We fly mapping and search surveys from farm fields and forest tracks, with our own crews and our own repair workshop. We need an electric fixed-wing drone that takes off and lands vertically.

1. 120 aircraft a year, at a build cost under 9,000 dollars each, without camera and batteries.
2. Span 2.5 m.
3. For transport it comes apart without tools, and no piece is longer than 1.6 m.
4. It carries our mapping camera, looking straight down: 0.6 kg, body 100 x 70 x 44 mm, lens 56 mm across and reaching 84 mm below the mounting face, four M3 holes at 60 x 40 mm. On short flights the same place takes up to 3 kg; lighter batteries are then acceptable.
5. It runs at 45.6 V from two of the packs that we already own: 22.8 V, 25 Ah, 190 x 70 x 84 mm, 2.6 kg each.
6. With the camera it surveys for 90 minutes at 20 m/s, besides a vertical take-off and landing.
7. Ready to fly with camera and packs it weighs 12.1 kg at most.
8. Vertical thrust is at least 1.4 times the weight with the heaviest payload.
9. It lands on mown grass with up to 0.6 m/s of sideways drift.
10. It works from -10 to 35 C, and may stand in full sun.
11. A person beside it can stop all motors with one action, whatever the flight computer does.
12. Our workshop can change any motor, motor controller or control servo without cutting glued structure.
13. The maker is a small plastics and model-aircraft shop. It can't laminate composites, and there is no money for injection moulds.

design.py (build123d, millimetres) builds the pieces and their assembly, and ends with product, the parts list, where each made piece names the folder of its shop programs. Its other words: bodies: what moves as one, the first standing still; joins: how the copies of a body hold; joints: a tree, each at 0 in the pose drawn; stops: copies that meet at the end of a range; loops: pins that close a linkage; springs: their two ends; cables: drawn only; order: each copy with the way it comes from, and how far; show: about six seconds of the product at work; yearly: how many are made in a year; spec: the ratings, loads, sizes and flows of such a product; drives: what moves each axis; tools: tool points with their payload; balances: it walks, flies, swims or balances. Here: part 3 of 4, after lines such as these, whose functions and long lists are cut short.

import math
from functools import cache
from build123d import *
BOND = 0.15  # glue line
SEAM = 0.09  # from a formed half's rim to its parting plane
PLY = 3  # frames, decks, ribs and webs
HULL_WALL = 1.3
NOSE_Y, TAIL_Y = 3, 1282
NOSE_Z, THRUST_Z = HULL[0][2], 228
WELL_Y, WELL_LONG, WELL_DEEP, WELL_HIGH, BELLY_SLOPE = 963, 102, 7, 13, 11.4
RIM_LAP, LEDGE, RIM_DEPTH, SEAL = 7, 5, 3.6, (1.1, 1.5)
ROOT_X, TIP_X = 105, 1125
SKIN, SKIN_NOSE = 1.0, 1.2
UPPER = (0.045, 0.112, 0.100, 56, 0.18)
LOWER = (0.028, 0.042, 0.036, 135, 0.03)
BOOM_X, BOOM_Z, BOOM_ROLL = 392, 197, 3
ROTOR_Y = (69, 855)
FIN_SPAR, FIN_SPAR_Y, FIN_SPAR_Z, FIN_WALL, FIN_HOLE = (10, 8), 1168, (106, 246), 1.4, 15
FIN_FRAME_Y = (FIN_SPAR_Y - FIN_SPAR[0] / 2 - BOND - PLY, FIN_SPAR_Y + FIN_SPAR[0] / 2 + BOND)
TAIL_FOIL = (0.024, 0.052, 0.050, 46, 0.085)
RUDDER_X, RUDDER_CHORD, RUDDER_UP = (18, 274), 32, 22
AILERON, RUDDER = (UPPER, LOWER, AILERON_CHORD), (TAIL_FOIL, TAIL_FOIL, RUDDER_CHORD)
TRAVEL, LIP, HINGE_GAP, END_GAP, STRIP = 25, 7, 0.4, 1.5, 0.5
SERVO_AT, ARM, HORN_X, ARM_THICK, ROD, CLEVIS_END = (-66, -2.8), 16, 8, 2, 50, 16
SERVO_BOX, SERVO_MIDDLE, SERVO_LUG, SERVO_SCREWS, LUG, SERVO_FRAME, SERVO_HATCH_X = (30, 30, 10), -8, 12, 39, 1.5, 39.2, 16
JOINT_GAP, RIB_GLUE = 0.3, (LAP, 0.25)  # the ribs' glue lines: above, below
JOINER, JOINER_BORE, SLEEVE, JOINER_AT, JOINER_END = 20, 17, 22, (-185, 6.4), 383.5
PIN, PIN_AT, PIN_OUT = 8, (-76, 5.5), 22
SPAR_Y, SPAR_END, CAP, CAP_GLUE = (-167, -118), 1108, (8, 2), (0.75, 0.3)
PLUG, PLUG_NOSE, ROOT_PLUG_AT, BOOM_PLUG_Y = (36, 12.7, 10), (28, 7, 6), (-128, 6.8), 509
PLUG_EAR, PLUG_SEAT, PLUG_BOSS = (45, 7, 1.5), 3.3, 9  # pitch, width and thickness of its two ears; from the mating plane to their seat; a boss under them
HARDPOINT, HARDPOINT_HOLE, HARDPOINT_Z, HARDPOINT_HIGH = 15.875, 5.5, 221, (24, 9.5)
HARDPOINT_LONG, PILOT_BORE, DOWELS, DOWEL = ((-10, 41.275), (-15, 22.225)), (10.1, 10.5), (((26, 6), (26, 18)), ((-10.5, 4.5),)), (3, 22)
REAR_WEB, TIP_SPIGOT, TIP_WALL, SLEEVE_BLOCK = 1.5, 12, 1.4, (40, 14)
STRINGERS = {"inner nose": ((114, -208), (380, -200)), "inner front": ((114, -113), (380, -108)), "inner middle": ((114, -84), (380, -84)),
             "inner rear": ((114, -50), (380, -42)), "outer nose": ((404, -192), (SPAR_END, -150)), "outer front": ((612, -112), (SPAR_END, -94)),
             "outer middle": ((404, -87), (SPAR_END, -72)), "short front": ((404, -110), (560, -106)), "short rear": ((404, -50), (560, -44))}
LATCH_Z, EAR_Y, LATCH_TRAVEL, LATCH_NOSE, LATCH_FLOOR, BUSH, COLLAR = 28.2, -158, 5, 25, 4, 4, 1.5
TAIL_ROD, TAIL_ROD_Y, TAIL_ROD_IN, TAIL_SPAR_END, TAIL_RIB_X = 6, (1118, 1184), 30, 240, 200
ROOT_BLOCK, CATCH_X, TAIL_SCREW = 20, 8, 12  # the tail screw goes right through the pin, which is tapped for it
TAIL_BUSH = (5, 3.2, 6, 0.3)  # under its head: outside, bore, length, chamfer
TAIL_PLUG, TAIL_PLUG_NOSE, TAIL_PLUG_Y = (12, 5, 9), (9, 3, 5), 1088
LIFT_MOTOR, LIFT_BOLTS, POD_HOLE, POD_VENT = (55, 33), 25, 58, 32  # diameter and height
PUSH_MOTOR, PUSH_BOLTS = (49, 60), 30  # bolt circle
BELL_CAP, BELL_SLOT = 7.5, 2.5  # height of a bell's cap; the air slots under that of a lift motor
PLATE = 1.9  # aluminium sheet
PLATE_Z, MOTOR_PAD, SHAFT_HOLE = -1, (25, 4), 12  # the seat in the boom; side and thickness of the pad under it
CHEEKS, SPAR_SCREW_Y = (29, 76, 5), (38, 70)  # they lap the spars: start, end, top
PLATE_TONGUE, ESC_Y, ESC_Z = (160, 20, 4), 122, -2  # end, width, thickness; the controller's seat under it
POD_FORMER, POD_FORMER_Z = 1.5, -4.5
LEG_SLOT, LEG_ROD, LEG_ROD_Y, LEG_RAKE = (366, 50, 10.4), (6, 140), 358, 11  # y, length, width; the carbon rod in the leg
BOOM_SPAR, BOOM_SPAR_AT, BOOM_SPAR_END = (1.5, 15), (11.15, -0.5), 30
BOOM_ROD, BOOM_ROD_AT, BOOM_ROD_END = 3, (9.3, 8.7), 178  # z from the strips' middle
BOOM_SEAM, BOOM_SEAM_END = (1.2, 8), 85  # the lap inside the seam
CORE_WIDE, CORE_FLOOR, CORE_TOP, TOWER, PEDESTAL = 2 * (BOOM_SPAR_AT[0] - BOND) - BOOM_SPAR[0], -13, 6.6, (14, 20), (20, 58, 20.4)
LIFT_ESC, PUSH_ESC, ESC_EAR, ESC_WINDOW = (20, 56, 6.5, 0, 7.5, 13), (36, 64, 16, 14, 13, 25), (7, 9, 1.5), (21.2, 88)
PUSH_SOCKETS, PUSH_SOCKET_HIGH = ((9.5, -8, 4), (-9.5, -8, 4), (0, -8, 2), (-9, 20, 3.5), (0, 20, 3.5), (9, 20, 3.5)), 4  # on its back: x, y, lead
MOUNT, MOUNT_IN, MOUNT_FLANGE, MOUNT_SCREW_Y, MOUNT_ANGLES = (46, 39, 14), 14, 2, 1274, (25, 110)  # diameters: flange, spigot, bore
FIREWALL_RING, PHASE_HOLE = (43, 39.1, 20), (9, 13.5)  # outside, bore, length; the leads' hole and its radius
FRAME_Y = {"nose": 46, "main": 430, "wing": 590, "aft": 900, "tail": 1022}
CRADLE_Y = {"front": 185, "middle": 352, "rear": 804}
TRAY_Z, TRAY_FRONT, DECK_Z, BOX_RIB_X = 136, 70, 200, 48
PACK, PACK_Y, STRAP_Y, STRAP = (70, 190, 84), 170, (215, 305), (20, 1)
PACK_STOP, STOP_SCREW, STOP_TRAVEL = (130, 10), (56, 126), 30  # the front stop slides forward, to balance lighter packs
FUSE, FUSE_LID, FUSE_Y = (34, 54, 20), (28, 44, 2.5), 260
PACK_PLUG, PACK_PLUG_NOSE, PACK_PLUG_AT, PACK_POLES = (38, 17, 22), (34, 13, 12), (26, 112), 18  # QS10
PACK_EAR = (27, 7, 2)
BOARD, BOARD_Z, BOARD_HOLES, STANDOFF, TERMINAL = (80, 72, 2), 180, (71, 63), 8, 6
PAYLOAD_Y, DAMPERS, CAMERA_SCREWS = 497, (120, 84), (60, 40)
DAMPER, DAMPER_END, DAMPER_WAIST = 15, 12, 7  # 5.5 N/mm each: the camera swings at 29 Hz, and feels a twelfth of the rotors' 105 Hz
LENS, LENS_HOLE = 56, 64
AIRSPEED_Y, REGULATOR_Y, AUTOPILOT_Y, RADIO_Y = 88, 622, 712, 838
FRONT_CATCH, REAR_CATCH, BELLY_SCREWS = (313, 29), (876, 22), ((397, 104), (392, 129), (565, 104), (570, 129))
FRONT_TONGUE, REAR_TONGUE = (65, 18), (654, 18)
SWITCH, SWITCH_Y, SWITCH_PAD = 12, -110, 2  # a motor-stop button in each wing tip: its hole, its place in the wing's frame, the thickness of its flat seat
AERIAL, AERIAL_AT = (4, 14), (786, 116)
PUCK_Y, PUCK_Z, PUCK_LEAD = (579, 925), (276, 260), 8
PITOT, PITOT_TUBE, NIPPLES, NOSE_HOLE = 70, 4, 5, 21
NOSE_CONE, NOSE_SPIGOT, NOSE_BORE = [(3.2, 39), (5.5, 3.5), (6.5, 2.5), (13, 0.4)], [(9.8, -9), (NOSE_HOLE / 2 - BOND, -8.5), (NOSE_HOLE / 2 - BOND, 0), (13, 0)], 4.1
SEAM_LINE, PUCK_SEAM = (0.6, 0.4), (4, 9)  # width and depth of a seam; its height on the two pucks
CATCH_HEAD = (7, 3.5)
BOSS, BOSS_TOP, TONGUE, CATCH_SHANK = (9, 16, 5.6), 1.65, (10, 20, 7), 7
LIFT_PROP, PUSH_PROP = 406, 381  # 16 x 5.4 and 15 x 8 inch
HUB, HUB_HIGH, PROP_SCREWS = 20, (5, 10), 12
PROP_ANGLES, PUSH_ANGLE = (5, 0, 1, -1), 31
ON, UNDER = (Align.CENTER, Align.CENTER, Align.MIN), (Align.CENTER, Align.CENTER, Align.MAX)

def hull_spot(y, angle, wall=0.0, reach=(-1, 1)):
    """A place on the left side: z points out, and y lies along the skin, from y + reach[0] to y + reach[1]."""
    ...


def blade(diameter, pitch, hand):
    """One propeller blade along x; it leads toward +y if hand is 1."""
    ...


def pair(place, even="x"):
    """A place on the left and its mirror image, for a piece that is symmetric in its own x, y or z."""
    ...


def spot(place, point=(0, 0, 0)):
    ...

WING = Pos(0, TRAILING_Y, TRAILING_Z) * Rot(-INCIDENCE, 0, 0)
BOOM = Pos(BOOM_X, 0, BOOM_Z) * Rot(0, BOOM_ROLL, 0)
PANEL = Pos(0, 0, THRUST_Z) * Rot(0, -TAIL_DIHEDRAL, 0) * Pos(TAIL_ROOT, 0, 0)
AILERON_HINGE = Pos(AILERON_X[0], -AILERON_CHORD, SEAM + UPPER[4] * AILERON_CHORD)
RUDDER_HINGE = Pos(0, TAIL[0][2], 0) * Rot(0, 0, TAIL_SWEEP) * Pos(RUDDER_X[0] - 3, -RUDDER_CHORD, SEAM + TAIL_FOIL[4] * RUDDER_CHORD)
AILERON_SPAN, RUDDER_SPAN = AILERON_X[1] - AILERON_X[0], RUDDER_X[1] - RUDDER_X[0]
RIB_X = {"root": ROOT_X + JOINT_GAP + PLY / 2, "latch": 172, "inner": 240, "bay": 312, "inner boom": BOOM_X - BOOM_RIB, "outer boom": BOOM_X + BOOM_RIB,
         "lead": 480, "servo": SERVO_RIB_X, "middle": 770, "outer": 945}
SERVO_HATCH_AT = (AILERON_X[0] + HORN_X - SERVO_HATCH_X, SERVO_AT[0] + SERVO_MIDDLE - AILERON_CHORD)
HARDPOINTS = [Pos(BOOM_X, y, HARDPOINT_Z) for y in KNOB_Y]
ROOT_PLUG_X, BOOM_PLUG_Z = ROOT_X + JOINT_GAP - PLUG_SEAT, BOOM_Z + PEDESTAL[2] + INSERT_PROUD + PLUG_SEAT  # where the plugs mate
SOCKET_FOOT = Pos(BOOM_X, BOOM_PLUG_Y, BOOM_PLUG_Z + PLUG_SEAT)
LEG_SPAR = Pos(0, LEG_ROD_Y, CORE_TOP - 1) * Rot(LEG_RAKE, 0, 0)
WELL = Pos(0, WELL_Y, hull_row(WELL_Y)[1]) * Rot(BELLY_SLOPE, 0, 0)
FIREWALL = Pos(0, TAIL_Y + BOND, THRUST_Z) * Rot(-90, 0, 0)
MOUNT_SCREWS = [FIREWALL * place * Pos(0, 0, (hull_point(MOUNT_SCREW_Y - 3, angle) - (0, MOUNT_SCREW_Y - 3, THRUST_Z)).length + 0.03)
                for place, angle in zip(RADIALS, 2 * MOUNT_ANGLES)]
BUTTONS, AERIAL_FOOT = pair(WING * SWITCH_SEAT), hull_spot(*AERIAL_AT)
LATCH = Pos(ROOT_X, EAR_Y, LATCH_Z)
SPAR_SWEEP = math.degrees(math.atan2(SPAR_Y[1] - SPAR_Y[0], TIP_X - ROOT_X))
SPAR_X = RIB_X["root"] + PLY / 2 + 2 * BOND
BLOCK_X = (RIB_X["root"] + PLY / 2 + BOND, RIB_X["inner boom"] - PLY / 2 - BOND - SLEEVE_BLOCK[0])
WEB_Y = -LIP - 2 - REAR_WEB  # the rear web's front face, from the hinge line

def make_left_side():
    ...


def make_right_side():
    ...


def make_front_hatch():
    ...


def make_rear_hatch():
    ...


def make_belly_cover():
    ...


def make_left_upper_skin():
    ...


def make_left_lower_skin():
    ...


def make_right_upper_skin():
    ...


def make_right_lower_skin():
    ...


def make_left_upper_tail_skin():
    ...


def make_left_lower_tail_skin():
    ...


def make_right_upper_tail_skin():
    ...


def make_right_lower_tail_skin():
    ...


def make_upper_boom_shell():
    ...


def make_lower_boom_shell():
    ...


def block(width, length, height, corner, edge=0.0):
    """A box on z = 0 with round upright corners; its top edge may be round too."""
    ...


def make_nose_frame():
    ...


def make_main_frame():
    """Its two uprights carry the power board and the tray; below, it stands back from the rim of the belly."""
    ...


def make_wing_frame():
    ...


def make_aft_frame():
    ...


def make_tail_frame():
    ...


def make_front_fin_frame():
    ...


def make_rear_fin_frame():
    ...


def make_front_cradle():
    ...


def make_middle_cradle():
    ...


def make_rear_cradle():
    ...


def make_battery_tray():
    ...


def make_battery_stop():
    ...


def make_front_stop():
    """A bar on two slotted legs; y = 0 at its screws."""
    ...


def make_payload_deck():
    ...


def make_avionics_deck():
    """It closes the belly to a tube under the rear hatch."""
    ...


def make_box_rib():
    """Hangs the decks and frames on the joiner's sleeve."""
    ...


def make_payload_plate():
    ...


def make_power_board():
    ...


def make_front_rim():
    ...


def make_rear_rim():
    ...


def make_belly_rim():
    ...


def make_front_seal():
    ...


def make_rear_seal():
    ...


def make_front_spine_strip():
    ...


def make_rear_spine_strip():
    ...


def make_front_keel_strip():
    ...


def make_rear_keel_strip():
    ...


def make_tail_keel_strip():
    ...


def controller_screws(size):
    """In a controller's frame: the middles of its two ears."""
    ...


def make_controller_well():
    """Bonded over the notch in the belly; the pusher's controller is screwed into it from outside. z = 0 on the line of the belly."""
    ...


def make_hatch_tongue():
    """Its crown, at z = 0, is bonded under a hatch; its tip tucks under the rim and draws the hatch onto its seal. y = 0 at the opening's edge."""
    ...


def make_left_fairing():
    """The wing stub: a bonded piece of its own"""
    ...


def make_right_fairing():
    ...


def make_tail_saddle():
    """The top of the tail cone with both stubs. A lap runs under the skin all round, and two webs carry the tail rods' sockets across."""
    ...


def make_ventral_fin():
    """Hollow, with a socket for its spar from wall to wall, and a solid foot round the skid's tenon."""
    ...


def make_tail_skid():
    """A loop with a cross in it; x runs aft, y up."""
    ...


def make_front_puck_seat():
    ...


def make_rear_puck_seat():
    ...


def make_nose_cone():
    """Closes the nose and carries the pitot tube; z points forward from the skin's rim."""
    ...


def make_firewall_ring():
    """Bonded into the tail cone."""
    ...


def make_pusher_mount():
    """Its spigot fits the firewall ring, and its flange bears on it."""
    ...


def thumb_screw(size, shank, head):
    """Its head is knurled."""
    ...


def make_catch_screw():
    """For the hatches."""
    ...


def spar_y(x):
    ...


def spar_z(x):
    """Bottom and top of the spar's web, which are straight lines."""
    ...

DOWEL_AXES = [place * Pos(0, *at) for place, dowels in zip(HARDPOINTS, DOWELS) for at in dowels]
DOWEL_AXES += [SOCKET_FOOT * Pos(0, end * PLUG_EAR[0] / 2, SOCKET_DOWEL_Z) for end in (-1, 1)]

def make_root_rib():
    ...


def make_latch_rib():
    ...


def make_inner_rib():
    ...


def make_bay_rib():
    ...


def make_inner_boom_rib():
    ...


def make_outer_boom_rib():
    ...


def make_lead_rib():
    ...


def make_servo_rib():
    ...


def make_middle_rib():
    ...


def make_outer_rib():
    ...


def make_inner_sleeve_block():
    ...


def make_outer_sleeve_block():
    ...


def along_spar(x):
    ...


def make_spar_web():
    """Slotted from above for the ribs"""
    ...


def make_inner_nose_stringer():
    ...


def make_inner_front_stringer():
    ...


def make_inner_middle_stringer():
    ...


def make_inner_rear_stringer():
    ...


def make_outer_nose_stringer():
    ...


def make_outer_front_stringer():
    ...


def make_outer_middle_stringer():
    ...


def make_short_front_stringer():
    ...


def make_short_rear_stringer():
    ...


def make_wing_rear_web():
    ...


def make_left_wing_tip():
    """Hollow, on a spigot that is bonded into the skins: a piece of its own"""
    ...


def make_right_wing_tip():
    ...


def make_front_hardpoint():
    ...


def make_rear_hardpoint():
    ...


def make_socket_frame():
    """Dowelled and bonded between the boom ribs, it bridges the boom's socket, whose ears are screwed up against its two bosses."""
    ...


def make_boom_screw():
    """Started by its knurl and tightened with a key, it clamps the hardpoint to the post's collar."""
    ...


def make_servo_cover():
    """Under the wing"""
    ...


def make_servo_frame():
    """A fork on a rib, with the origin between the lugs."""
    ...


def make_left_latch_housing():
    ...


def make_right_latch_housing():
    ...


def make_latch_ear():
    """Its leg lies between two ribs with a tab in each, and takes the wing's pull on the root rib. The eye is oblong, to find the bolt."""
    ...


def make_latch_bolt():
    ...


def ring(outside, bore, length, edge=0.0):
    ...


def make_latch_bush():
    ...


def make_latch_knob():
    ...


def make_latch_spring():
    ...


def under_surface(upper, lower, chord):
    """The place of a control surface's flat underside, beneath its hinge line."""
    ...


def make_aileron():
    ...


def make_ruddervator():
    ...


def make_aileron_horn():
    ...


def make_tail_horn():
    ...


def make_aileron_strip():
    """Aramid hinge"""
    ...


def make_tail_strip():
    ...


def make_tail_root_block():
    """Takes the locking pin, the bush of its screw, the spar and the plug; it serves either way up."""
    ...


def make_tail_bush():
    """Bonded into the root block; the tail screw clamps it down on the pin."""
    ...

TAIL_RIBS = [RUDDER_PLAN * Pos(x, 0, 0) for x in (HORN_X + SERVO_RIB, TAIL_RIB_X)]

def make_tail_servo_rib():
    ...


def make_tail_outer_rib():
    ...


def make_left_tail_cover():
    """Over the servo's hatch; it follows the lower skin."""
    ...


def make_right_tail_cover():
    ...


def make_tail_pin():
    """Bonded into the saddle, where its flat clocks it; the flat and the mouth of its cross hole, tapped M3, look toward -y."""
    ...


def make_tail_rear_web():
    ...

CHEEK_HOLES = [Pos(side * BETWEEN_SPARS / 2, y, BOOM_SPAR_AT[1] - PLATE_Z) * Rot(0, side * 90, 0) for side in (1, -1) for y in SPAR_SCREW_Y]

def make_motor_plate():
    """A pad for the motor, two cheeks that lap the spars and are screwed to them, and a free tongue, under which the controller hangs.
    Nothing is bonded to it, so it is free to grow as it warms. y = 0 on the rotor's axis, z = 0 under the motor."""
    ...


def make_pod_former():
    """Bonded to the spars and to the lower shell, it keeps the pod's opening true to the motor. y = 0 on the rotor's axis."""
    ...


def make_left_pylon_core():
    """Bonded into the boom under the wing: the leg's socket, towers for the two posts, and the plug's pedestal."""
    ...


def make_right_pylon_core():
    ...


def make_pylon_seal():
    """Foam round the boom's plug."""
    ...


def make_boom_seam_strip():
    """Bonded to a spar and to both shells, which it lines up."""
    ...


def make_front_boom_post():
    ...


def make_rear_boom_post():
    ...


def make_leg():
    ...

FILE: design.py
# ---------------------------------------------------------------- bought parts

# An outrunner stands on z = 0: base with bearing tube, wound stator, two bearings

def motor_base(size, bolts, screw):
    diameter, height = size
    with BuildPart() as part:
        Cylinder(diameter / 2 - 0.5, 3, align=ON)
        Cylinder(bolts / 2 + screw + 1, 7, align=ON)
        Cylinder(8.5, height - 9, align=ON)
        Hole(6.5)
        with PolarLocations(bolts / 2, 4, 45):
            Cylinder(screw / 2, 6.5, align=ON, mode=Mode.SUBTRACT)
    return part.part


def motor_stator(size, teeth):
    diameter, height = size
    tip, pitch = diameter / 2 - 4, 2 * math.pi / teeth
    with BuildPart() as part:
        with BuildSketch(Plane.XY.offset(10)):
            Circle(11.5)
            Circle(8.5, mode=Mode.SUBTRACT)
            with PolarLocations(tip - 0.8, teeth):
                Rectangle(1.2, 0.8 * tip * pitch)
        extrude(amount=height - 21)
        with BuildSketch(Plane.XY.offset(8)), PolarLocations((tip + 9.8) / 2, teeth):
            Trapezoid(0.72 * tip * pitch, tip - 12.2, 90 - 130 / teeth, rotation=90)  # coils
        extrude(amount=height - 17)
    return part.part


def motor_bell(size, poles):
    diameter, height = size
    r = diameter / 2
    with BuildPart() as part:
        with BuildSketch(Plane.XZ):
            Polygon((0, 1), (4.2, 1), (4.2, 2.8), (3, 2.8), (3, height - BELL_CAP), (r - 1.7, height - BELL_CAP), (r - 1.7, 4), (r, 4), (r, height - 6), (r - 2, height - 4.5),
                    (HUB / 2 + 1, height - 2), (HUB / 2, height), (0, height), align=None)
            with Locations((r, height - BELL_CAP - BELL_SLOT)):  # the seam between the can and its cap
                Rectangle(2 * SEAM_LINE[1], SEAM_LINE[0], mode=Mode.SUBTRACT)
        revolve()
        with BuildSketch(Plane.XY.offset(10)), PolarLocations(r - 2.65, poles):
            Rectangle(2, 0.7 * 2 * math.pi * (r - 3.6) / poles)  # magnets
        extrude(amount=height - 21)
    return part.part


def make_motor_bearing():
    """686, with its shields."""
    with BuildPart() as part:
        with BuildSketch(Plane.XZ):
            with Locations((4.76, 2.5)):
                Rectangle(3.48, 5)
                with GridLocations(0, 5, 1, 2):
                    Rectangle(1.6, 0.8, mode=Mode.SUBTRACT)
        revolve()
    return part.part


def make_lift_base():
    return motor_base(LIFT_MOTOR, LIFT_BOLTS, 3)


def make_lift_stator():
    return motor_stator(LIFT_MOTOR, 24)


def make_lift_bell():
    bell = motor_bell(LIFT_MOTOR, 28)
    with BuildPart() as part:
        add(bell)
        with BuildSketch(Plane.XY.offset(LIFT_MOTOR[1] - BELL_CAP)), PolarLocations(LIFT_MOTOR[0] / 2, 6):
            Rectangle(12, 0.38 * LIFT_MOTOR[0])  # its closed cap throws the cooling air out sideways
        extrude(amount=-BELL_SLOT, mode=Mode.SUBTRACT)
        with Locations((0, 0, LIFT_MOTOR[1])):
            Cylinder(2, HUB_HIGH[0] + 1, align=ON)
            with GridLocations(PROP_SCREWS, 0, 2, 1):
                Cylinder(1.5, 6.5, align=UNDER, mode=Mode.SUBTRACT)
    return part.part


def make_pusher_base():
    """The three leads leave through its back."""
    base = motor_base(PUSH_MOTOR, PUSH_BOLTS, 4)
    with BuildPart() as part:
        add(base)
        with Locations((0, PHASE_HOLE[1])):
            Hole(PHASE_HOLE[0] / 2)
    return part.part


def make_pusher_stator():
    return motor_stator(PUSH_MOTOR, 12)


def make_pusher_bell():
    bell = motor_bell(PUSH_MOTOR, 14)
    with BuildPart() as part:
        add(bell)
        with BuildSketch(Plane.XY.offset(PUSH_MOTOR[1])), PolarLocations(0.35 * PUSH_MOTOR[0], 6):
            SlotOverall(0.25 * PUSH_MOTOR[0], 0.12 * PUSH_MOTOR[0], rotation=90)  # vents
        extrude(amount=-BELL_CAP - 0.5, mode=Mode.SUBTRACT)
        with Locations((0, 0, PUSH_MOTOR[1])):
            Cylinder(3, HUB_HIGH[1] + 10, align=ON)
    return part.part


def propeller(diameter, pitch, hand, hub_high, holes):
    """It pulls toward +z."""
    one = Pos(0, 0, hub_high / 2) * blade(diameter, pitch, hand)
    with BuildPart() as part:
        Cylinder(HUB / 2 + 1, hub_high, align=ON)
        add([one, Rot(0, 0, 180) * one])
        with Locations((0, 0, hub_high)):
            Cylinder(HUB / 2 + 0.7, 3, align=ON, mode=Mode.SUBTRACT)
        for x, size in holes:
            with Locations((x, 0)):
                Hole(size / 2)
    return part.part


LIFT_HUB = [(0, 4.05), (PROP_SCREWS / 2, 3.2), (-PROP_SCREWS / 2, 3.2)]


def make_clockwise_propeller():
    return propeller(LIFT_PROP, 1, -1, HUB_HIGH[0], LIFT_HUB)


def make_anticlockwise_propeller():
    return propeller(LIFT_PROP, 1, 1, HUB_HIGH[0], LIFT_HUB)


def make_pusher_propeller():
    return propeller(PUSH_PROP, 1.5, -1, HUB_HIGH[1], [(0, 6.05)])


def controller(size):
    """A sealed motor controller with a finned sink underneath; its two ears seat upward on z = 0."""
    width, length, case, above, fins, crown = size
    count = round(width / 3)
    with BuildPart() as part:
        with Locations((0, 0, above)):
            Box(width, length, case, align=UNDER)
        with BuildSketch(Plane.XZ):
            with Locations((0, above - case)), GridLocations((width - 1) / (count - 1), 0, count, 1):
                Rectangle(1, fins + 1, align=(Align.CENTER, Align.MAX))
            with Locations((0, above - case - fins + crown)):
                Circle(crown, mode=Mode.INTERSECT)
        extrude(amount=length / 2, both=True)
        with BuildSketch():
            SlotOverall(length + 2 * ESC_EAR[1], ESC_EAR[0], rotation=90)
            with Locations(*controller_screws(size)):
                Circle(1.7, mode=Mode.SUBTRACT)
        extrude(amount=-ESC_EAR[2])
    return part.part


def make_lift_controller():
    return controller(LIFT_ESC)


def make_pusher_controller():
    """Its leads are plugged into its back, so that they follow it through the well."""
    body = controller(PUSH_ESC)
    with BuildPart() as part:
        add(body)
        for x, y, lead in PUSH_SOCKETS:
            with Locations((x, y, PUSH_ESC[3])):
                Cylinder(lead / 2 + 1.5, PUSH_SOCKET_HIGH, align=ON)
                Cylinder(lead / 2, PUSH_SOCKET_HIGH, align=ON, mode=Mode.SUBTRACT)
    return part.part


def make_servo_case():
    """The shaft lies along x, and the arm turns in the plane x = 0."""
    with BuildPart() as part:
        with Locations((-4, SERVO_MIDDLE, 0)):
            Box(*SERVO_BOX, align=(Align.MAX, Align.CENTER, Align.CENTER))
        chamfer(part.edges().filter_by(Axis.X), 0.6)
        with BuildSketch(), Locations((-SERVO_LUG, SERVO_MIDDLE)):
            SlotOverall(SERVO_SCREWS + 6, 6.5, rotation=90)
            with GridLocations(0, SERVO_SCREWS, 1, 2):
                Circle(1.2, mode=Mode.SUBTRACT)
        extrude(amount=LUG / 2, both=True)
        Cylinder(2.52, 16, rotation=(0, 90, 0), mode=Mode.SUBTRACT)
    return part.part


def make_servo_arm():
    with BuildPart() as part:
        with BuildSketch(Plane.YZ):
            Circle(3.5)
            with Locations((0, -ARM)):
                Circle(2.5)
            Polygon((-3.49, -0.2), (-2.49, -ARM - 0.15), (2.49, -ARM - 0.15), (3.49, -0.2), align=None)
            with Locations((0, -ARM)):
                Circle(0.78, mode=Mode.SUBTRACT)
        extrude(amount=ARM_THICK / 2, both=True)
        with BuildSketch(Plane.YZ):
            Circle(2.5)
        extrude(amount=-7.9)
    return part.part


def make_clevis():
    """Its pin lies along x; the rod is screwed in from +y."""
    with BuildPart() as part:
        with BuildSketch(Plane.YZ), Locations((3.4, 0)):
            SlotOverall(11, 4.2)
        extrude(amount=2.5, both=True)
        with Locations((0, CLEVIS_END - 4.5, 0)):
            Cylinder(1.9, 9, rotation=(90, 0, 0))
            Cylinder(1, 10, rotation=(90, 0, 0), mode=Mode.SUBTRACT)
        Box(ARM_THICK + 0.2, 13, 6, mode=Mode.SUBTRACT)
        Cylinder(0.745, 6, rotation=(0, 90, 0), mode=Mode.SUBTRACT)
    return part.part


def rod(diameter, length, edge, align=ON):
    with BuildPart() as part:
        Cylinder(diameter / 2, length, align=align)
        chamfer(part.edges().filter_by(GeomType.CIRCLE), edge)
    return part.part


def make_clevis_pin():
    return rod(1.5, 5, 0.15)


def make_pushrod():
    return rod(2, ROD, 0.24, UNDER)


def make_dowel():
    return rod(*DOWEL, 0.3)


def make_leg_rod():
    return rod(*LEG_ROD, 0.5, UNDER)


def make_boom_rod():
    return rod(BOOM_ROD, ROTOR_Y[1] - ROTOR_Y[0] - 2 * BOOM_ROD_END, 0.3, Align.CENTER)


def tube(outside, bore, length, lead_in, mouth=False):
    """Both ends have a lead-in: outside, or in the mouths of a sleeve."""
    with BuildPart() as part:
        Cylinder(outside / 2, length, align=ON)
        Hole(bore / 2)
        chamfer(part.edges().filter_by(GeomType.CIRCLE).group_by(SortBy.RADIUS)[0 if mouth else -1], lead_in)
    return part.part


def make_grommet():
    """Lines the hole for the three leads, through the pusher's mount and base."""
    with BuildPart() as part:
        Cylinder(PHASE_HOLE[0] / 2 - 0.05, MOUNT_IN + MOUNT_FLANGE + 7, align=ON)
        Cylinder(PHASE_HOLE[0] / 2 + 1, 1.5, align=UNDER)
        Hole(PHASE_HOLE[0] / 2 - 0.55)
    return part.part


def make_joiner():
    return tube(JOINER, JOINER_BORE, 2 * JOINER_END, 1)


def make_centre_sleeve():
    return tube(SLEEVE, JOINER + 0.1, 2 * ROOT_X, 0.5, True)


def make_wing_sleeve():
    return tube(SLEEVE, JOINER + 0.1, RIB_X["inner boom"] - RIB_X["root"] + PLY, 0.5, True)


def make_locating_pin():
    return tube(PIN, PIN - 2, RIB_X["inner boom"] + PLY / 2 - ROOT_X + PIN_OUT, 0.6)


def make_tail_spar():
    return tube(TAIL_ROD, TAIL_ROD - 2, TAIL_SPAR_END + TAIL_ROD_IN, 0.5)


def make_boom_spar():
    """Drilled at mid-height for the screws of the motor plates."""
    reach = (ROTOR_Y[1] - ROTOR_Y[0]) / 2
    with BuildPart() as part:
        Box(BOOM_SPAR[0], 2 * (reach - BOOM_SPAR_END), BOOM_SPAR[1])
        with Locations(*((0, end * (reach - y), 0) for end in (-1, 1) for y in SPAR_SCREW_Y)):
            Cylinder(1.55, 2 * BOOM_SPAR[0], rotation=(0, 90, 0), mode=Mode.SUBTRACT)
    return part.part


def make_fin_spar():
    with BuildPart() as part:
        with BuildSketch():
            RectangleRounded(FIN_SPAR[0], FIN_SPAR[0], 0.5)
            Rectangle(FIN_SPAR[1], FIN_SPAR[1], mode=Mode.SUBTRACT)
        extrude(amount=FIN_SPAR_Z[1] - FIN_SPAR_Z[0])
        chamfer(part.faces().sort_by(Axis.Z)[0].outer_wire().edges(), 0.4)
    return part.part


def make_spar_cap():
    with BuildPart() as part:
        Box(along_spar(SPAR_END) - 0.5, *CAP, align=(Align.MIN, Align.CENTER, Align.CENTER))
    return part.part


def plug(size, nose):
    """It mates toward +z, at z = 0."""
    with BuildPart() as part:
        with Locations((0, 0, -0.1)):
            Box(*size, align=UNDER)
        chamfer(part.edges().filter_by(Axis.Z), 0.6)
        with BuildSketch(Plane.XY.offset(-1)):
            Trapezoid(nose[0], nose[1], 80)  # keyed
        extrude(amount=nose[2] + 1)
        chamfer(part.edges().group_by(Axis.Z)[-1], min(nose[1] / 6, 1))
    return part.part


def socket(size, nose, play=0.3):
    with BuildPart() as part:
        with Locations((0, 0, 0.1)):
            Box(*size, align=ON)
        chamfer(part.edges().filter_by(Axis.Z), 0.6)
        with BuildSketch():
            Trapezoid(nose[0] + play, nose[1] + play, 80)
        extrude(amount=nose[2] + 0.3, mode=Mode.SUBTRACT)
        chamfer(part.faces().sort_by(Axis.Z)[0].inner_wires()[0].edges(), min(nose[1] / 10, 0.5))
    return part.part


def with_ears(body, size, ear, z, turn=0):
    """A plug or a socket for a panel: two ears for M3 screws stand on that height."""
    pitch, width, thick = ear
    with BuildPart() as part:
        add(body)
        with BuildSketch(Plane.XY.offset(z)):
            SlotCenterToCenter(pitch, width, rotation=turn)
            Rectangle(size[0] - 1, size[1] - 1, mode=Mode.SUBTRACT)
            with PolarLocations(pitch / 2, 2, turn):
                Circle(1.6, mode=Mode.SUBTRACT)
        extrude(amount=thick)
    return part.part


def make_module_plug():
    return with_ears(plug(PLUG, PLUG_NOSE), PLUG, PLUG_EAR, -PLUG_SEAT)


def make_module_socket():
    return with_ears(socket(PLUG, PLUG_NOSE), PLUG, PLUG_EAR, PLUG_SEAT - PLUG_EAR[2])


def make_tail_plug():
    return plug(TAIL_PLUG, TAIL_PLUG_NOSE)


def make_tail_socket():
    return socket(TAIL_PLUG, TAIL_PLUG_NOSE)


PACK_SEAT = PACK_PLUG[2] + 0.1 - PLY  # from the mating plane to the top of the tray


def make_battery_plug():
    return with_ears(plug(PACK_PLUG, PACK_PLUG_NOSE), PACK_PLUG, PACK_EAR, -PACK_SEAT, 90)


def make_battery_socket():
    return socket(PACK_PLUG, PACK_PLUG_NOSE, -0.03)


def make_battery():
    return block(*PACK, 5, 4)


def make_battery_strap():
    """Round both packs and the tray; x across, y up from the tray's underside."""
    with BuildPart() as part:
        with BuildSketch(), Locations((0, (PLY + PACK[2]) / 2)):
            RectangleRounded(2 * PACK[0] + 0.2 + 2 * STRAP[1], PLY + PACK[2] + 2 * STRAP[1], STRAP[1] + 0.3)
            RectangleRounded(2 * PACK[0] + 0.2, PLY + PACK[2], 0.3, mode=Mode.SUBTRACT)
        extrude(amount=STRAP[0] / 2, both=True)
    return part.part


def make_autopilot():
    """Carrier with its sockets, and the damped sensor cube."""
    carrier = block(45, 94, 16, 4, 1)
    with BuildPart() as part:
        add(carrier)
        with Locations((0, 0, 16)):
            Box(38, 38, 16, align=ON)
            with GridLocations(13, 64, 3, 2):
                Box(10, 18, 4, align=UNDER, mode=Mode.SUBTRACT)
    return part.part


def make_regulator():
    body = block(55, 33, 9, 2)
    with BuildPart() as part:
        add(body)
        with GridLocations(5, 0, 10, 1):
            Box(1.6, 29, 13, align=ON)
    return part.part


def make_radio():
    return block(36, 62, 13, 3, 1)


def make_aerial():
    """A stub on a bulkhead socket; z = 0 on the skin."""
    with BuildPart() as part:
        Cylinder(AERIAL[0] / 2, AERIAL[1], align=ON)
        fillet(part.edges().group_by(Axis.Z)[-1], 1.5)
        Cylinder(AERIAL[0] / 2 + 1, 1, align=ON)
        Cylinder(AERIAL[0] / 2 - 0.1, 8, align=UNDER)
    return part.part


def make_airspeed_sensor():
    body = block(24, 20, 11, 2, 1)
    with BuildPart() as part:
        add(body)
        with Locations((0, -12, 7)), GridLocations(8, 0, 2, 1):
            Cylinder(1.2, 6, rotation=(90, 0, 0))
    return part.part


def make_arming_switch():
    with BuildPart() as part:
        Cylinder(SWITCH / 2 + 1.5, 2, align=ON)
        Cylinder(4, 4, align=ON)
        Cylinder(SWITCH / 2 - 0.1, 16, align=UNDER)
    return part.part


def seamed(body, z):
    """A case with the seam between its base and its cap."""
    outline = section(body, Plane.XY.offset(z))
    with BuildPart() as part:
        add(body)
        extrude(outline - offset(outline, -SEAM_LINE[1], mode=Mode.PRIVATE), SEAM_LINE[0], dir=(0, 0, 1), mode=Mode.SUBTRACT)
    return part.part


def make_front_puck():
    with BuildPart() as part:
        Cylinder(26, 14, align=ON)
        fillet(part.edges().group_by(Axis.Z)[-1], 5)
        fillet(part.edges().group_by(Axis.Z)[0], 2)
    return seamed(part.part, PUCK_SEAM[0])


def make_rear_puck():
    return seamed(block(40, 40, 14, 10, 3.5), PUCK_SEAM[1])


def make_pitot_tube():
    """z points forward from the skin's rim; behind the nose cone it widens to two nipples."""
    with BuildPart() as part:
        with Locations((0, 0, -16)):
            Cylinder(PITOT_TUBE / 2, PITOT + NOSE_Y + 16, align=ON)
            chamfer(part.edges().group_by(Axis.Z)[-1], 5, 0.9, reference=part.faces().filter_by(GeomType.CYLINDER)[0])
            Cylinder(NIPPLES / 2 + 2, 16 + NOSE_SPIGOT[0][1] - BOND, align=ON)
            with GridLocations(NIPPLES, 0, 2, 1):
                Cylinder(1.2, 6, align=UNDER)
        with Locations((0, 0, PITOT + NOSE_Y)):
            Hole(0.6, 20)
    return part.part


def make_camera():
    """It hangs from z = 0 and looks down."""
    body = Rot(180, 0, 0) * block(100, 70, 44, 8, 3)
    with BuildPart() as part:
        add(body)
        Cylinder(LENS / 2, 84, align=UNDER)
        with Locations((0, 0, -84)):
            Cone(LENS / 2 - 4, LENS / 2 - 12, 5, align=ON, mode=Mode.SUBTRACT)
        with GridLocations(*CAMERA_SCREWS, 2, 2):
            Cylinder(1.5, 6, align=UNDER, mode=Mode.SUBTRACT)
    return part.part


def make_damper():
    """A waisted bobbin of soft silicone between two end plates: a stud M3 above, a tapped hole below."""
    end, plate = DAMPER_END / 2, 1
    with BuildPart() as part:
        with BuildSketch(Plane.XZ):
            with BuildLine():
                Polyline((end, -plate), (end, 0), (0, 0), (0, -DAMPER), (end, -DAMPER), (end, plate - DAMPER))
                ThreePointArc((end, plate - DAMPER), (DAMPER_WAIST / 2, -DAMPER / 2), (end, -plate))
            make_face()
        revolve()
        Cylinder(1.5, 7, align=ON)
        with Locations((0, 0, -DAMPER)):
            Cylinder(1.5, 5, align=ON, mode=Mode.SUBTRACT)
    return part.part


def make_main_fuse():
    """Its block hangs under the tray, at z = 0, and its lid comes off upward through it."""
    body = block(*FUSE, 1.5).translate((0, 0, -FUSE[2]))
    with BuildPart() as part:
        add(body)
        Box(*FUSE_LID, align=ON)
    return part.part


def make_washer():
    return ring(12, 6.4, 1.6)


def insert(size, length):
    with BuildPart() as part:
        Cylinder((size + 1) / 2, length, align=UNDER)
        Hole(size / 2)
    return part.part


def make_small_insert():
    return insert(3, 4)


def make_servo_insert():
    return insert(2, 4)


def screw(size, length, head, high, key, edge):
    with BuildPart() as part:
        Cylinder(head / 2, high, align=ON)
        chamfer(part.edges().group_by(Axis.Z)[-1], edge)
        Cylinder(size / 2, length, align=UNDER)
        chamfer(part.edges().group_by(Axis.Z)[0], 0.12 * size)
        with BuildSketch(Plane.XY.offset(high)):
            RegularPolygon(key / 2, 6, major_radius=False)
        extrude(amount=-0.6 * high, mode=Mode.SUBTRACT)
    return part.part


def make_short_screw():
    return screw(3, 6, 5.7, 1.65, 2, 1.2)


def make_medium_screw():
    return screw(3, 8, 5.7, 1.65, 2, 1.2)


def make_tail_screw():
    return thumb_screw(3, TAIL_SCREW, CATCH_HEAD)


def make_propeller_screw():
    return screw(3, 12, 5.7, 1.65, 2, 1.2)


def make_mount_screw():
    return screw(3, 10, 5.7, 1.65, 2, 1.2)


def make_pusher_screw():
    return screw(4, 20, 7, 4, 3, 0.4)


def make_servo_screw():
    return screw(2, 5, 3.8, 2, 1.5, 0.2)


def nut(size, flats, high, collar=0.0):
    with BuildPart() as part:
        with BuildSketch():
            RegularPolygon(flats / 2, 6, major_radius=False)
        extrude(amount=high)
        if collar:
            Cylinder(flats / 2 - 0.6, collar, align=ON)
        Hole(size / 2)
    return part.part


def make_nut():
    return nut(3, 5.5, 2.4)


def make_standoff():
    return nut(3, 5.5, STANDOFF)


def make_jam_nut():
    return nut(2, 4, 1.6)


def make_lock_nut():
    return nut(6, 10, 5.2, 7)


# ---------------------------------------------------------------- where the copies stand

def placed(piece, places):
    return [place * piece for place in places]


def pairs(places, even="x"):
    return [each for place in places for each in pair(place, even)]


def grid(centre, pattern, turn=Rot()):
    return [centre * place * turn for place in GridLocations(*pattern, 2, 2).locations]


def bolt_circle(centre, diameter):
    """Four screws whose heads lie under the centre's plane."""
    return [centre * place * OVER for place in PolarLocations(diameter / 2, 4, 45).locations]


def spar_cap(k):
    """The place of the lower or of the upper cap."""
    root, tip = spar_z(SPAR_X)[k], spar_z(SPAR_END)[k]
    return SPAR * Pos(0.25, 0, root + (2 * k - 1) * (CAP[1] / 2 + 0.1)) * Rot(0, math.degrees(math.atan2(root - tip, along_spar(SPAR_END))), 0)


def stringer_place(name):
    (x0, y0), (x1, y1) = STRINGERS[name]
    return pair(WING * Pos(x0, y0, 0) * Rot(0, 0, math.degrees(math.atan2(y1 - y0, x1 - x0))) * FORWARD, "z")


def ear_seats(places, pitch=PLUG_EAR[0], seat=PLUG_SEAT, turn=Rot()):
    """Where the two ears of each plug lie on their holder; turned over, those of its socket."""
    return [place * turn * Pos(end * pitch / 2, 0, -seat) for place in places for end in (-1, 1)]


def slope(foil):
    return Rot(-math.degrees(math.atan(foil[4])), 0, 0)


OVER, FORWARD, AFT = Rot(180, 0, 0), Rot(90, 0, 0), Rot(-90, 0, 0)
OUTWARD, INWARD = Plane.YZ.location, Plane(origin=(0, 0, 0), x_dir=(0, 1, 0), z_dir=(-1, 0, 0)).location
DECK_TOP, TRAY_TOP = DECK_Z + PLY, TRAY_Z + PLY

SPAR = WING * Pos(SPAR_X, spar_y(SPAR_X), 0) * Rot(0, 0, SPAR_SWEEP)
RIBS = {name: pair(WING * Pos(x, 0, 0) * OUTWARD, "z") for name, x in RIB_X.items()}
BOLTS = pair(WING * LATCH * FORWARD)
ROOT_PLUGS = pair(WING * Pos(ROOT_PLUG_X, *ROOT_PLUG_AT) * INWARD)
BOOM_PLUGS = pair(Pos(BOOM_X, BOOM_PLUG_Y, BOOM_PLUG_Z) * Rot(0, 0, 90))
TAIL_PLUGS = pair(PANEL * Pos(JOINT_GAP / 2, TAIL_PLUG_Y, 0) * INWARD)
TAIL_BUSHES = pair(PANEL * Pos(CATCH_X, TAIL_ROD_Y[0], TAIL_ROD / 2))

# The four linkages: left and right aileron, left and right ruddervator
HINGES = [WING * AILERON_HINGE, PANEL * RUDDER_HINGE]
STANDING = [Rot(), Rot(RUDDER_UP, 0, 0)]
SHAFTS = [hinge * Pos(HORN_X, *SERVO_AT) for hinge in HINGES]
SERVOS = [SHAFTS[0], SHAFTS[1] * Rot(0, 180, 0)]
ARMS = [SHAFTS[0], SHAFTS[1] * STANDING[1] * Rot(0, 0, 180)]
HORNS = [hinge * turn * Pos(HORN_X, 0, 0) * under_surface(*foil) for hinge, turn, foil in zip(HINGES, STANDING, (AILERON, RUDDER))]
LINK = math.hypot(*SERVO_AT)
LINKS = pairs(shaft * Pos(spot(turn, (0, 0, -ARM))) * Rot(math.degrees(math.asin(-SERVO_AT[1] / LINK)), 0, 0) for shaft, turn in zip(SHAFTS, STANDING))
CLEVISES = [place for link in LINKS for place in (link, link * Pos(0, LINK, 0) * Rot(0, 0, 180))]
SERVO_FRAMES = pairs([SHAFTS[0] * Pos(-SERVO_LUG, SERVO_MIDDLE, 0), SHAFTS[1] * Pos(SERVO_LUG, SERVO_MIDDLE, 0) * Rot(0, 0, 180)], "y")
LUGS = [place * Pos(0, end * SERVO_SCREWS / 2, 0) * OVER for place in SERVO_FRAMES for end in (1, -1)]

PLATES = pairs(BOOM * Pos(0, y, PLATE_Z) * Rot(0, 0, turn) for y, turn in zip(ROTOR_Y, (0, 180)))  # the motors' seats
SPAR_SCREWS = [place * hole * Pos(0, 0, BOOM_SPAR[0]) for place in PLATES for hole in CHEEK_HOLES]
HUBS = [plate * Pos(0, 0, LIFT_MOTOR[1]) * Rot(0, 0, angle) for plate, angle in zip(PLATES, PROP_ANGLES)]
PUSHER = FIREWALL * Pos(0, 0, MOUNT_FLANGE)

PUSH_HUB = PUSHER * Pos(0, 0, PUSH_MOTOR[1] + HUB_HIGH[1]) * Rot(0, 0, -PUSH_ANGLE)
NOSE = Pos(0, NOSE_Y - BOND, NOSE_Z) * FORWARD

# On the outside of the skin: the screws of the front hatch, of the rear hatch and of the belly cover
COVER_SCREWS = pairs(hull_spot(*at) * Pos(0, 0, 0.08) for at in (FRONT_CATCH, REAR_CATCH, *BELLY_SCREWS))
TONGUES = pairs(hull_spot(*at, HULL_WALL + 0.1, (LEDGE + 2, TONGUE[1] - 1)) for at in (FRONT_TONGUE, REAR_TONGUE))
CATCHES = COVER_SCREWS[:4]
# Where the five controllers seat, the pusher's last, and their ears seen from below
CONTROLLERS = [*(place * Pos(0, ESC_Y, ESC_Z) for place in PLATES), WELL * Pos(0, 0, WELL_DEEP)]
EARS = [place * ear * OVER for place, size in zip(CONTROLLERS, 4 * [LIFT_ESC] + [PUSH_ESC]) for ear in controller_screws(size)]
FUSE_TOP, PACK_PLUGS = Pos(0, FUSE_Y, TRAY_Z - BOND), pair(Pos(*PACK_PLUG_AT, TRAY_TOP + PACK_SEAT))
# Ears that are screwed to inserts: in the fairings, the pylon cores and the socket frames. Ears that are bolted through plywood: the root ribs and the tray
SCREWED_EARS = ear_seats(ROOT_PLUGS, turn=OVER) + ear_seats(BOOM_PLUGS) + ear_seats(BOOM_PLUGS, turn=OVER)
ROOT_EARS, PACK_EARS = ear_seats(ROOT_PLUGS), ear_seats(PACK_PLUGS, PACK_EAR[0], PACK_SEAT, Rot(0, 0, 90))
INSERTS = [*(place * Pos(0, 0, -BOSS_TOP - 0.18) for place in COVER_SCREWS), *(place * Pos(0, 0, -0.1) for place in EARS[-2:]), *SCREWED_EARS]
BOARD_FOOT = Pos(0, FRAME_Y["main"], BOARD_Z) * FORWARD
BOARD_AT, PAYLOAD = BOARD_FOOT * Pos(0, 0, STANDOFF), Pos(0, PAYLOAD_Y, DECK_Z - DAMPER - PLATE)
BOOM_MIDDLE, BOOM_SEAM_X = BOOM * Pos(0, sum(ROTOR_Y) / 2, 0), BOOM_SPAR_AT[0] + (BOOM_SPAR[0] + BOOM_SEAM[0]) / 2 + BOND


if __name__ == "__main__":
    assembly = Compound(children=[
        Pos() * make_left_side(),  # Left side-1
        Pos() * make_right_side(),  # Right side-1
        Pos() * make_front_hatch(),  # Front hatch-1
        Pos() * make_rear_hatch(),  # Rear hatch-1
        Pos() * make_belly_cover(),  # Belly cover-1
        Pos(0, FRAME_Y["nose"] + PLY, 0) * FORWARD * make_nose_frame(),  # Nose frame-1
        Pos(0, FRAME_Y["main"] + PLY, 0) * FORWARD * make_main_frame(),  # Main frame-1
        Pos(0, FRAME_Y["wing"] + PLY, 0) * FORWARD * make_wing_frame(),  # Wing frame-1
        Pos(0, FRAME_Y["aft"] + PLY, 0) * FORWARD * make_aft_frame(),  # Aft frame-1
        Pos(0, FRAME_Y["tail"] + PLY, 0) * FORWARD * make_tail_frame(),  # Tail frame-1
        Pos(0, FIN_FRAME_Y[0] + PLY, 0) * FORWARD * make_front_fin_frame(),  # Front fin frame-1
        Pos(0, FIN_FRAME_Y[1] + PLY, 0) * FORWARD * make_rear_fin_frame(),  # Rear fin frame-1
        Pos(0, FIN_SPAR_Y, FIN_SPAR_Z[0]) * make_fin_spar(),  # Fin spar-1
        Pos(0, CRADLE_Y["front"] + PLY, 0) * FORWARD * make_front_cradle(),  # Front cradle-1
        Pos(0, CRADLE_Y["middle"] + PLY, 0) * FORWARD * make_middle_cradle(),  # Middle cradle-1
        Pos(0, CRADLE_Y["rear"] + PLY, 0) * FORWARD * make_rear_cradle(),  # Rear cradle-1
        Pos(0, 0, TRAY_Z) * make_battery_tray(),  # Battery tray-1
        Pos(0, 0, DECK_Z) * make_payload_deck(),  # Payload deck-1
        Pos(0, 0, DECK_Z) * make_avionics_deck(),  # Avionics deck-1
        *placed(make_box_rib(), pair(Pos(BOX_RIB_X, 0, 0) * OUTWARD, "z")),  # Box rib
        Pos() * make_front_rim(),  # Front rim-1
        Pos() * make_rear_rim(),  # Rear rim-1
        Pos() * make_belly_rim(),  # Belly rim-1
        Pos() * make_front_seal(),  # Front seal-1
        Pos() * make_rear_seal(),  # Rear seal-1
        Pos() * make_front_spine_strip(),  # Front spine strip-1
        Pos() * make_rear_spine_strip(),  # Rear spine strip-1
        Pos() * make_front_keel_strip(),  # Front keel strip-1
        Pos() * make_rear_keel_strip(),  # Rear keel strip-1
        Pos() * make_tail_keel_strip(),  # Tail keel strip-1
        WELL * make_controller_well(),  # Controller well-1
        *placed(make_hatch_tongue(), TONGUES),  # Hatch tongue
        *placed(make_small_insert(), INSERTS),  # Small insert
        *placed(make_catch_screw(), CATCHES),  # Catch screw
        *placed(make_short_screw(), COVER_SCREWS[4:]),  # Belly screw
        Pos() * make_left_fairing(),  # Left fairing-1
        Pos() * make_right_fairing(),  # Right fairing-1
        Pos() * make_tail_saddle(),  # Tail saddle-1
        Pos() * make_ventral_fin(),  # Ventral fin-1
        OUTWARD * make_tail_skid(),  # Tail skid-1
        NOSE * make_nose_cone(),  # Nose cone-1
        NOSE * make_pitot_tube(),  # Pitot tube-1
        Pos() * make_front_puck_seat(),  # Front puck seat-1
        Pos() * make_rear_puck_seat(),  # Rear puck seat-1
        Pos(0, PUCK_Y[0], PUCK_Z[0]) * make_front_puck(),  # Front puck-1
        Pos(0, PUCK_Y[1], PUCK_Z[1]) * make_rear_puck(),  # Rear puck-1

        *placed(make_battery(), pair(Pos(PACK[0] / 2 + 0.05, PACK_Y + PACK[1] / 2, TRAY_TOP))),  # Battery
        Pos(0, PACK_Y + PACK[1] + PACK_STOP[1] / 2 + 0.5, TRAY_TOP + BOND) * make_battery_stop(),  # Battery stop-1
        Pos(0, STOP_SCREW[1], TRAY_TOP) * make_front_stop(),  # Front stop-1
        *placed(make_mount_screw(), pair(Pos(*STOP_SCREW, TRAY_TOP + PLY))),  # Stop screw
        FUSE_TOP * make_main_fuse(),  # Main fuse-1
        *placed(make_battery_strap(), [Pos(0, y, TRAY_Z) * FORWARD for y in STRAP_Y]),  # Battery strap
        *placed(make_battery_plug(), PACK_PLUGS),  # Battery plug
        *placed(make_battery_socket(), PACK_PLUGS),  # Battery socket
        *placed(make_medium_screw(), [place * Pos(0, 0, ear[2]) for places, ear in ((ROOT_EARS, PLUG_EAR), (PACK_EARS, PACK_EAR)) for place in places]),  # Plug bolt
        *placed(make_nut(), [place * Pos(0, 0, -PLY) * OVER for place in ROOT_EARS + PACK_EARS]),  # Plug nut
        BOARD_AT * make_power_board(),  # Power board-1
        *placed(make_standoff(), grid(BOARD_FOOT, BOARD_HOLES)),  # Standoff
        *placed(make_short_screw(), grid(BOARD_AT * Pos(0, 0, BOARD[2]), BOARD_HOLES) + grid(BOARD_FOOT * Pos(0, 0, -PLY), BOARD_HOLES, OVER)),  # Board screw
        *placed(make_nut(), grid(Pos(0, PAYLOAD_Y, DECK_TOP), DAMPERS) + pair(Pos(*STOP_SCREW, TRAY_Z) * OVER)),  # Nut
        Pos(0, AIRSPEED_Y, TRAY_TOP) * make_airspeed_sensor(),  # Airspeed sensor-1
        Pos(0, REGULATOR_Y, DECK_TOP) * make_regulator(),  # Regulator-1
        Pos(0, AUTOPILOT_Y, DECK_TOP) * make_autopilot(),  # Autopilot-1
        *placed(make_arming_switch(), [place * Pos(0, 0, 0.05) for place in BUTTONS]),  # Arming switch
        Pos(0, RADIO_Y, DECK_TOP) * make_radio(),  # Radio-1
        AERIAL_FOOT * Pos(0, 0, 0.05) * make_aerial(),  # Aerial-1
        CONTROLLERS[-1] * make_pusher_controller(),  # Pusher controller-1
        *placed(make_short_screw(), [place * Pos(0, 0, ESC_EAR[2]) for place in EARS]),  # Controller screw
        *placed(make_damper(), grid(Pos(0, PAYLOAD_Y, DECK_Z), DAMPERS)),  # Damper
        PAYLOAD * make_payload_plate(),  # Payload plate-1
        PAYLOAD * make_camera(),  # Camera-1
        *placed(make_short_screw(), grid(PAYLOAD, DAMPERS, OVER) + grid(PAYLOAD * Pos(0, 0, PLATE), CAMERA_SCREWS)),  # Payload screw

        FIREWALL * make_firewall_ring(),  # Firewall ring-1
        FIREWALL * make_pusher_mount(),  # Pusher mount-1
        FIREWALL * Pos(0, PHASE_HOLE[1], -MOUNT_IN) * make_grommet(),  # Grommet-1
        *placed(make_mount_screw(), MOUNT_SCREWS),  # Mount screw
        *placed(make_pusher_screw(), bolt_circle(FIREWALL * Pos(0, 0, -MOUNT_IN), PUSH_BOLTS)),  # Pusher screw
        PUSHER * make_pusher_base(),  # Pusher base-1
        PUSHER * make_pusher_stator(),  # Pusher stator-1
        PUSHER * make_pusher_bell(),  # Pusher bell-1
        *placed(make_motor_bearing(), [PUSHER * Pos(0, 0, z) for z in (3.2, PUSH_MOTOR[1] - 14)]),  # Pusher bearing
        PUSH_HUB * OVER * make_pusher_propeller(),  # Pusher propeller-1
        PUSH_HUB * make_washer(),  # Washer-1
        PUSH_HUB * Pos(0, 0, 1.6) * make_lock_nut(),  # Lock nut-1

        WING * Pos(-ROOT_X, *JOINER_AT) * OUTWARD * make_centre_sleeve(),  # Centre sleeve-1
        WING * Pos(-JOINER_END, *JOINER_AT) * OUTWARD * make_joiner(),  # Joiner-1
        WING * make_left_upper_skin(),  # Left upper skin-1
        WING * make_left_lower_skin(),  # Left lower skin-1
        WING * make_right_upper_skin(),  # Right upper skin-1
        WING * make_right_lower_skin(),  # Right lower skin-1
        WING * make_left_wing_tip(),  # Left wing tip-1
        WING * make_right_wing_tip(),  # Right wing tip-1
        *placed(make_root_rib(), RIBS["root"]),  # Root rib
        *placed(make_latch_rib(), RIBS["latch"]),  # Latch rib
        *placed(make_inner_rib(), RIBS["inner"]),  # Inner rib
        *placed(make_bay_rib(), RIBS["bay"]),  # Bay rib
        *placed(make_inner_boom_rib(), RIBS["inner boom"]),  # Inner boom rib
        *placed(make_outer_boom_rib(), RIBS["outer boom"]),  # Outer boom rib
        *placed(make_lead_rib(), RIBS["lead"]),  # Lead rib
        *placed(make_servo_rib(), RIBS["servo"]),  # Servo rib
        *placed(make_middle_rib(), RIBS["middle"]),  # Middle rib
        *placed(make_outer_rib(), RIBS["outer"]),  # Outer rib
        *placed(make_spar_web(), pair(SPAR * FORWARD, "z")),  # Spar web
        *placed(make_spar_cap(), pairs([spar_cap(0), spar_cap(1)], "y")),  # Spar cap
        *placed(make_inner_nose_stringer(), stringer_place("inner nose")),  # Inner nose stringer
        *placed(make_inner_front_stringer(), stringer_place("inner front")),  # Inner front stringer
        *placed(make_inner_middle_stringer(), stringer_place("inner middle")),  # Inner middle stringer
        *placed(make_inner_rear_stringer(), stringer_place("inner rear")),  # Inner rear stringer
        *placed(make_outer_nose_stringer(), stringer_place("outer nose")),  # Outer nose stringer
        *placed(make_outer_front_stringer(), stringer_place("outer front")),  # Outer front stringer
        *placed(make_outer_middle_stringer(), stringer_place("outer middle")),  # Outer middle stringer
        *placed(make_short_front_stringer(), stringer_place("short front")),  # Short front stringer
        *placed(make_short_rear_stringer(), stringer_place("short rear")),  # Short rear stringer
        *placed(make_wing_rear_web(), pair(HINGES[0] * Pos(HORN_X - SERVO_FRAME, WEB_Y + REAR_WEB / 2, 0) * FORWARD, "z")),  # Wing rear web
        *placed(make_wing_sleeve(), pair(WING * Pos(ROOT_X + JOINT_GAP, *JOINER_AT) * OUTWARD)),  # Wing sleeve
        *placed(make_inner_sleeve_block(), pair(WING * Pos(BLOCK_X[0], *JOINER_AT), "z")),  # Inner sleeve block
        *placed(make_outer_sleeve_block(), pair(WING * Pos(BLOCK_X[1], *JOINER_AT), "z")),  # Outer sleeve block
        *placed(make_locating_pin(), pair(WING * Pos(RIB_X["inner boom"] + PLY / 2, *PIN_AT) * INWARD)),  # Locating pin
        *placed(make_module_plug(), ROOT_PLUGS + BOOM_PLUGS),  # Module plug
        *placed(make_module_socket(), ROOT_PLUGS + BOOM_PLUGS),  # Module socket
        *placed(make_short_screw(), [place * Pos(0, 0, PLUG_EAR[2]) for place in SCREWED_EARS]),  # Plug screw
        *placed(make_front_hardpoint(), pair(HARDPOINTS[0])),  # Front hardpoint
        *placed(make_rear_hardpoint(), pair(HARDPOINTS[1])),  # Rear hardpoint
        *placed(make_dowel(), pairs(place * Pos(-DOWEL[1] / 2, 0, 0) * OUTWARD for place in DOWEL_AXES)),  # Dowel
        *placed(make_socket_frame(), pair(SOCKET_FOOT)),  # Socket frame
        *placed(make_boom_screw(), pairs(place * Pos(0, 0, high) for place, high in zip(HARDPOINTS, HARDPOINT_HIGH))),  # Boom screw
        *placed(make_servo_cover(), pair(WING * Pos(0, 0, -SEAM - SKIN) * slope(LOWER).inverse() * Pos(*SERVO_HATCH_AT, -STRIP / 2 - BOND), "z")),  # Servo cover
        WING * LATCH * make_left_latch_housing(),  # Left latch housing-1
        pair(WING * LATCH)[1] * make_right_latch_housing(),  # Right latch housing-1
        *placed(make_latch_ear(), pair(BOLTS[0], "z")),  # Latch ear
        *placed(make_latch_bolt(), BOLTS),  # Latch bolt
        *placed(make_latch_spring(), [place * Pos(0, 0, LATCH_FLOOR + COLLAR) for place in BOLTS]),  # Latch spring
        *placed(make_latch_bush(), [place * Pos(0, 0, LATCH_NOSE) * OVER for place in BOLTS]),  # Latch bush
        *placed(make_latch_knob(), [place * Pos(0, 0, LATCH_NOSE + 0.3) for place in BOLTS]),  # Latch knob
        *placed(make_aileron(), pair(HINGES[0] * Pos(AILERON_SPAN / 2, 0, 0))),  # Aileron
        *placed(make_aileron_strip(), pair(HINGES[0] * Pos(AILERON_SPAN / 2, 0, 0) * slope(UPPER))),  # Aileron strip
        *placed(make_aileron_horn(), pair(HORNS[0])),  # Aileron horn

        PANEL * make_left_upper_tail_skin(),  # Left upper tail skin-1
        PANEL * make_left_lower_tail_skin(),  # Left lower tail skin-1
        pair(PANEL)[1] * make_right_upper_tail_skin(),  # Right upper tail skin-1
        pair(PANEL)[1] * make_right_lower_tail_skin(),  # Right lower tail skin-1
        PANEL * make_left_tail_cover(),  # Left tail cover-1
        pair(PANEL)[1] * make_right_tail_cover(),  # Right tail cover-1
        *placed(make_tail_root_block(), pair(PANEL, "z")),  # Tail root block
        *placed(make_tail_servo_rib(), pair(PANEL * TAIL_RIBS[0] * OUTWARD, "z")),  # Tail servo rib
        *placed(make_tail_outer_rib(), pair(PANEL * TAIL_RIBS[1] * OUTWARD, "z")),  # Tail outer rib
        *placed(make_tail_rear_web(), pair(HINGES[1] * Pos(2, WEB_Y + REAR_WEB / 2, 0) * FORWARD, "z")),  # Tail rear web
        *placed(make_tail_spar(), pair(PANEL * Pos(TAIL_SPAR_END, TAIL_ROD_Y[1], 0) * INWARD)),  # Tail spar
        *placed(make_tail_pin(), pair(PANEL * Pos(ROOT_BLOCK, TAIL_ROD_Y[0], 0) * INWARD)),  # Tail pin
        *placed(make_tail_bush(), TAIL_BUSHES),  # Tail bush
        *placed(make_tail_screw(), [place * Pos(0, 0, TAIL_BUSH[2]) for place in TAIL_BUSHES]),  # Tail screw
        *placed(make_tail_plug(), TAIL_PLUGS),  # Tail plug
        *placed(make_tail_socket(), TAIL_PLUGS),  # Tail socket
        *placed(make_ruddervator(), pair(HINGES[1] * STANDING[1] * Pos(RUDDER_SPAN / 2, 0, 0))),  # Ruddervator
        *placed(make_tail_strip(), pair(HINGES[1] * Pos(RUDDER_SPAN / 2, 0, 0) * slope(TAIL_FOIL))),  # Tail strip
        *placed(make_tail_horn(), pair(HORNS[1])),  # Tail horn

        *placed(make_servo_case(), pairs(SERVOS, "z")),  # Servo case
        *placed(make_servo_arm(), pairs(ARMS, "y")),  # Servo arm
        *placed(make_servo_frame(), SERVO_FRAMES),  # Servo frame
        *placed(make_servo_insert(), [place * Pos(0, 0, -LUG / 2) for place in LUGS]),  # Servo insert
        *placed(make_servo_screw(), [place * Pos(0, 0, LUG / 2) for place in LUGS]),  # Servo screw
        *placed(make_pushrod(), [link * Pos(0, (LINK - ROD) / 2, 0) * FORWARD for link in LINKS]),  # Pushrod
        *placed(make_clevis(), CLEVISES),  # Clevis
        *placed(make_jam_nut(), [place * Pos(0, CLEVIS_END, 0) * AFT for place in CLEVISES]),  # Jam nut
        *placed(make_clevis_pin(), [place * Pos(-2.5, 0, 0) * OUTWARD for place in CLEVISES]),  # Clevis pin

        *placed(make_upper_boom_shell(), pair(BOOM)),  # Upper boom shell
        *placed(make_lower_boom_shell(), pair(BOOM)),  # Lower boom shell
        *placed(make_leg(), pair(BOOM)),  # Leg
        *placed(make_leg_rod(), pair(BOOM * LEG_SPAR)),  # Leg rod
        BOOM * make_left_pylon_core(),  # Left pylon core-1
        pair(BOOM)[1] * make_right_pylon_core(),  # Right pylon core-1
        *placed(make_pylon_seal(), pair(Pos(BOOM_X, BOOM_PLUG_Y, BOOM_Z + PEDESTAL[2]))),  # Pylon seal
        *placed(make_front_boom_post(), pair(HARDPOINTS[0])),  # Front boom post
        *placed(make_rear_boom_post(), pair(HARDPOINTS[1])),  # Rear boom post
        *placed(make_boom_spar(), pairs(BOOM_MIDDLE * Pos(side * BOOM_SPAR_AT[0], 0, BOOM_SPAR_AT[1]) for side in (1, -1))),  # Boom spar
        *placed(make_boom_rod(), pairs(BOOM_MIDDLE * Pos(side * BOOM_ROD_AT[0], 0, BOOM_SPAR_AT[1] + up * BOOM_ROD_AT[1]) * AFT for up in (-1, 1) for side in (1, -1))),  # Boom rod
        *placed(make_boom_seam_strip(), pairs(BOOM_MIDDLE * Pos(side * BOOM_SEAM_X, 0, 0) * Rot(0, 90, 0) for side in (1, -1))),  # Boom seam strip

        *placed(make_motor_plate(), PLATES),  # Motor plate
        *placed(make_short_screw(), SPAR_SCREWS),  # Spar screw
        *placed(make_pod_former(), [place * Pos(0, 0, POD_FORMER_Z) for place in PLATES]),  # Pod former
        *placed(make_lift_controller(), CONTROLLERS[:-1]),  # Lift controller
        *placed(make_lift_base(), PLATES),  # Lift base
        *placed(make_lift_stator(), PLATES),  # Lift stator
        *placed(make_lift_bell(), [hub * Pos(0, 0, -LIFT_MOTOR[1]) for hub in HUBS]),  # Lift bell
        *placed(make_motor_bearing(), [place * Pos(0, 0, z) for place in PLATES for z in (3.2, LIFT_MOTOR[1] - 14)]),  # Lift bearing
        *placed(make_medium_screw(), [each for place in PLATES for each in bolt_circle(place * Pos(0, 0, -MOTOR_PAD[1]), LIFT_BOLTS)]),  # Motor screw
        *placed(make_clockwise_propeller(), [HUBS[0], HUBS[3]]),  # Clockwise propeller
        *placed(make_anticlockwise_propeller(), [HUBS[1], HUBS[2]]),  # Anticlockwise propeller
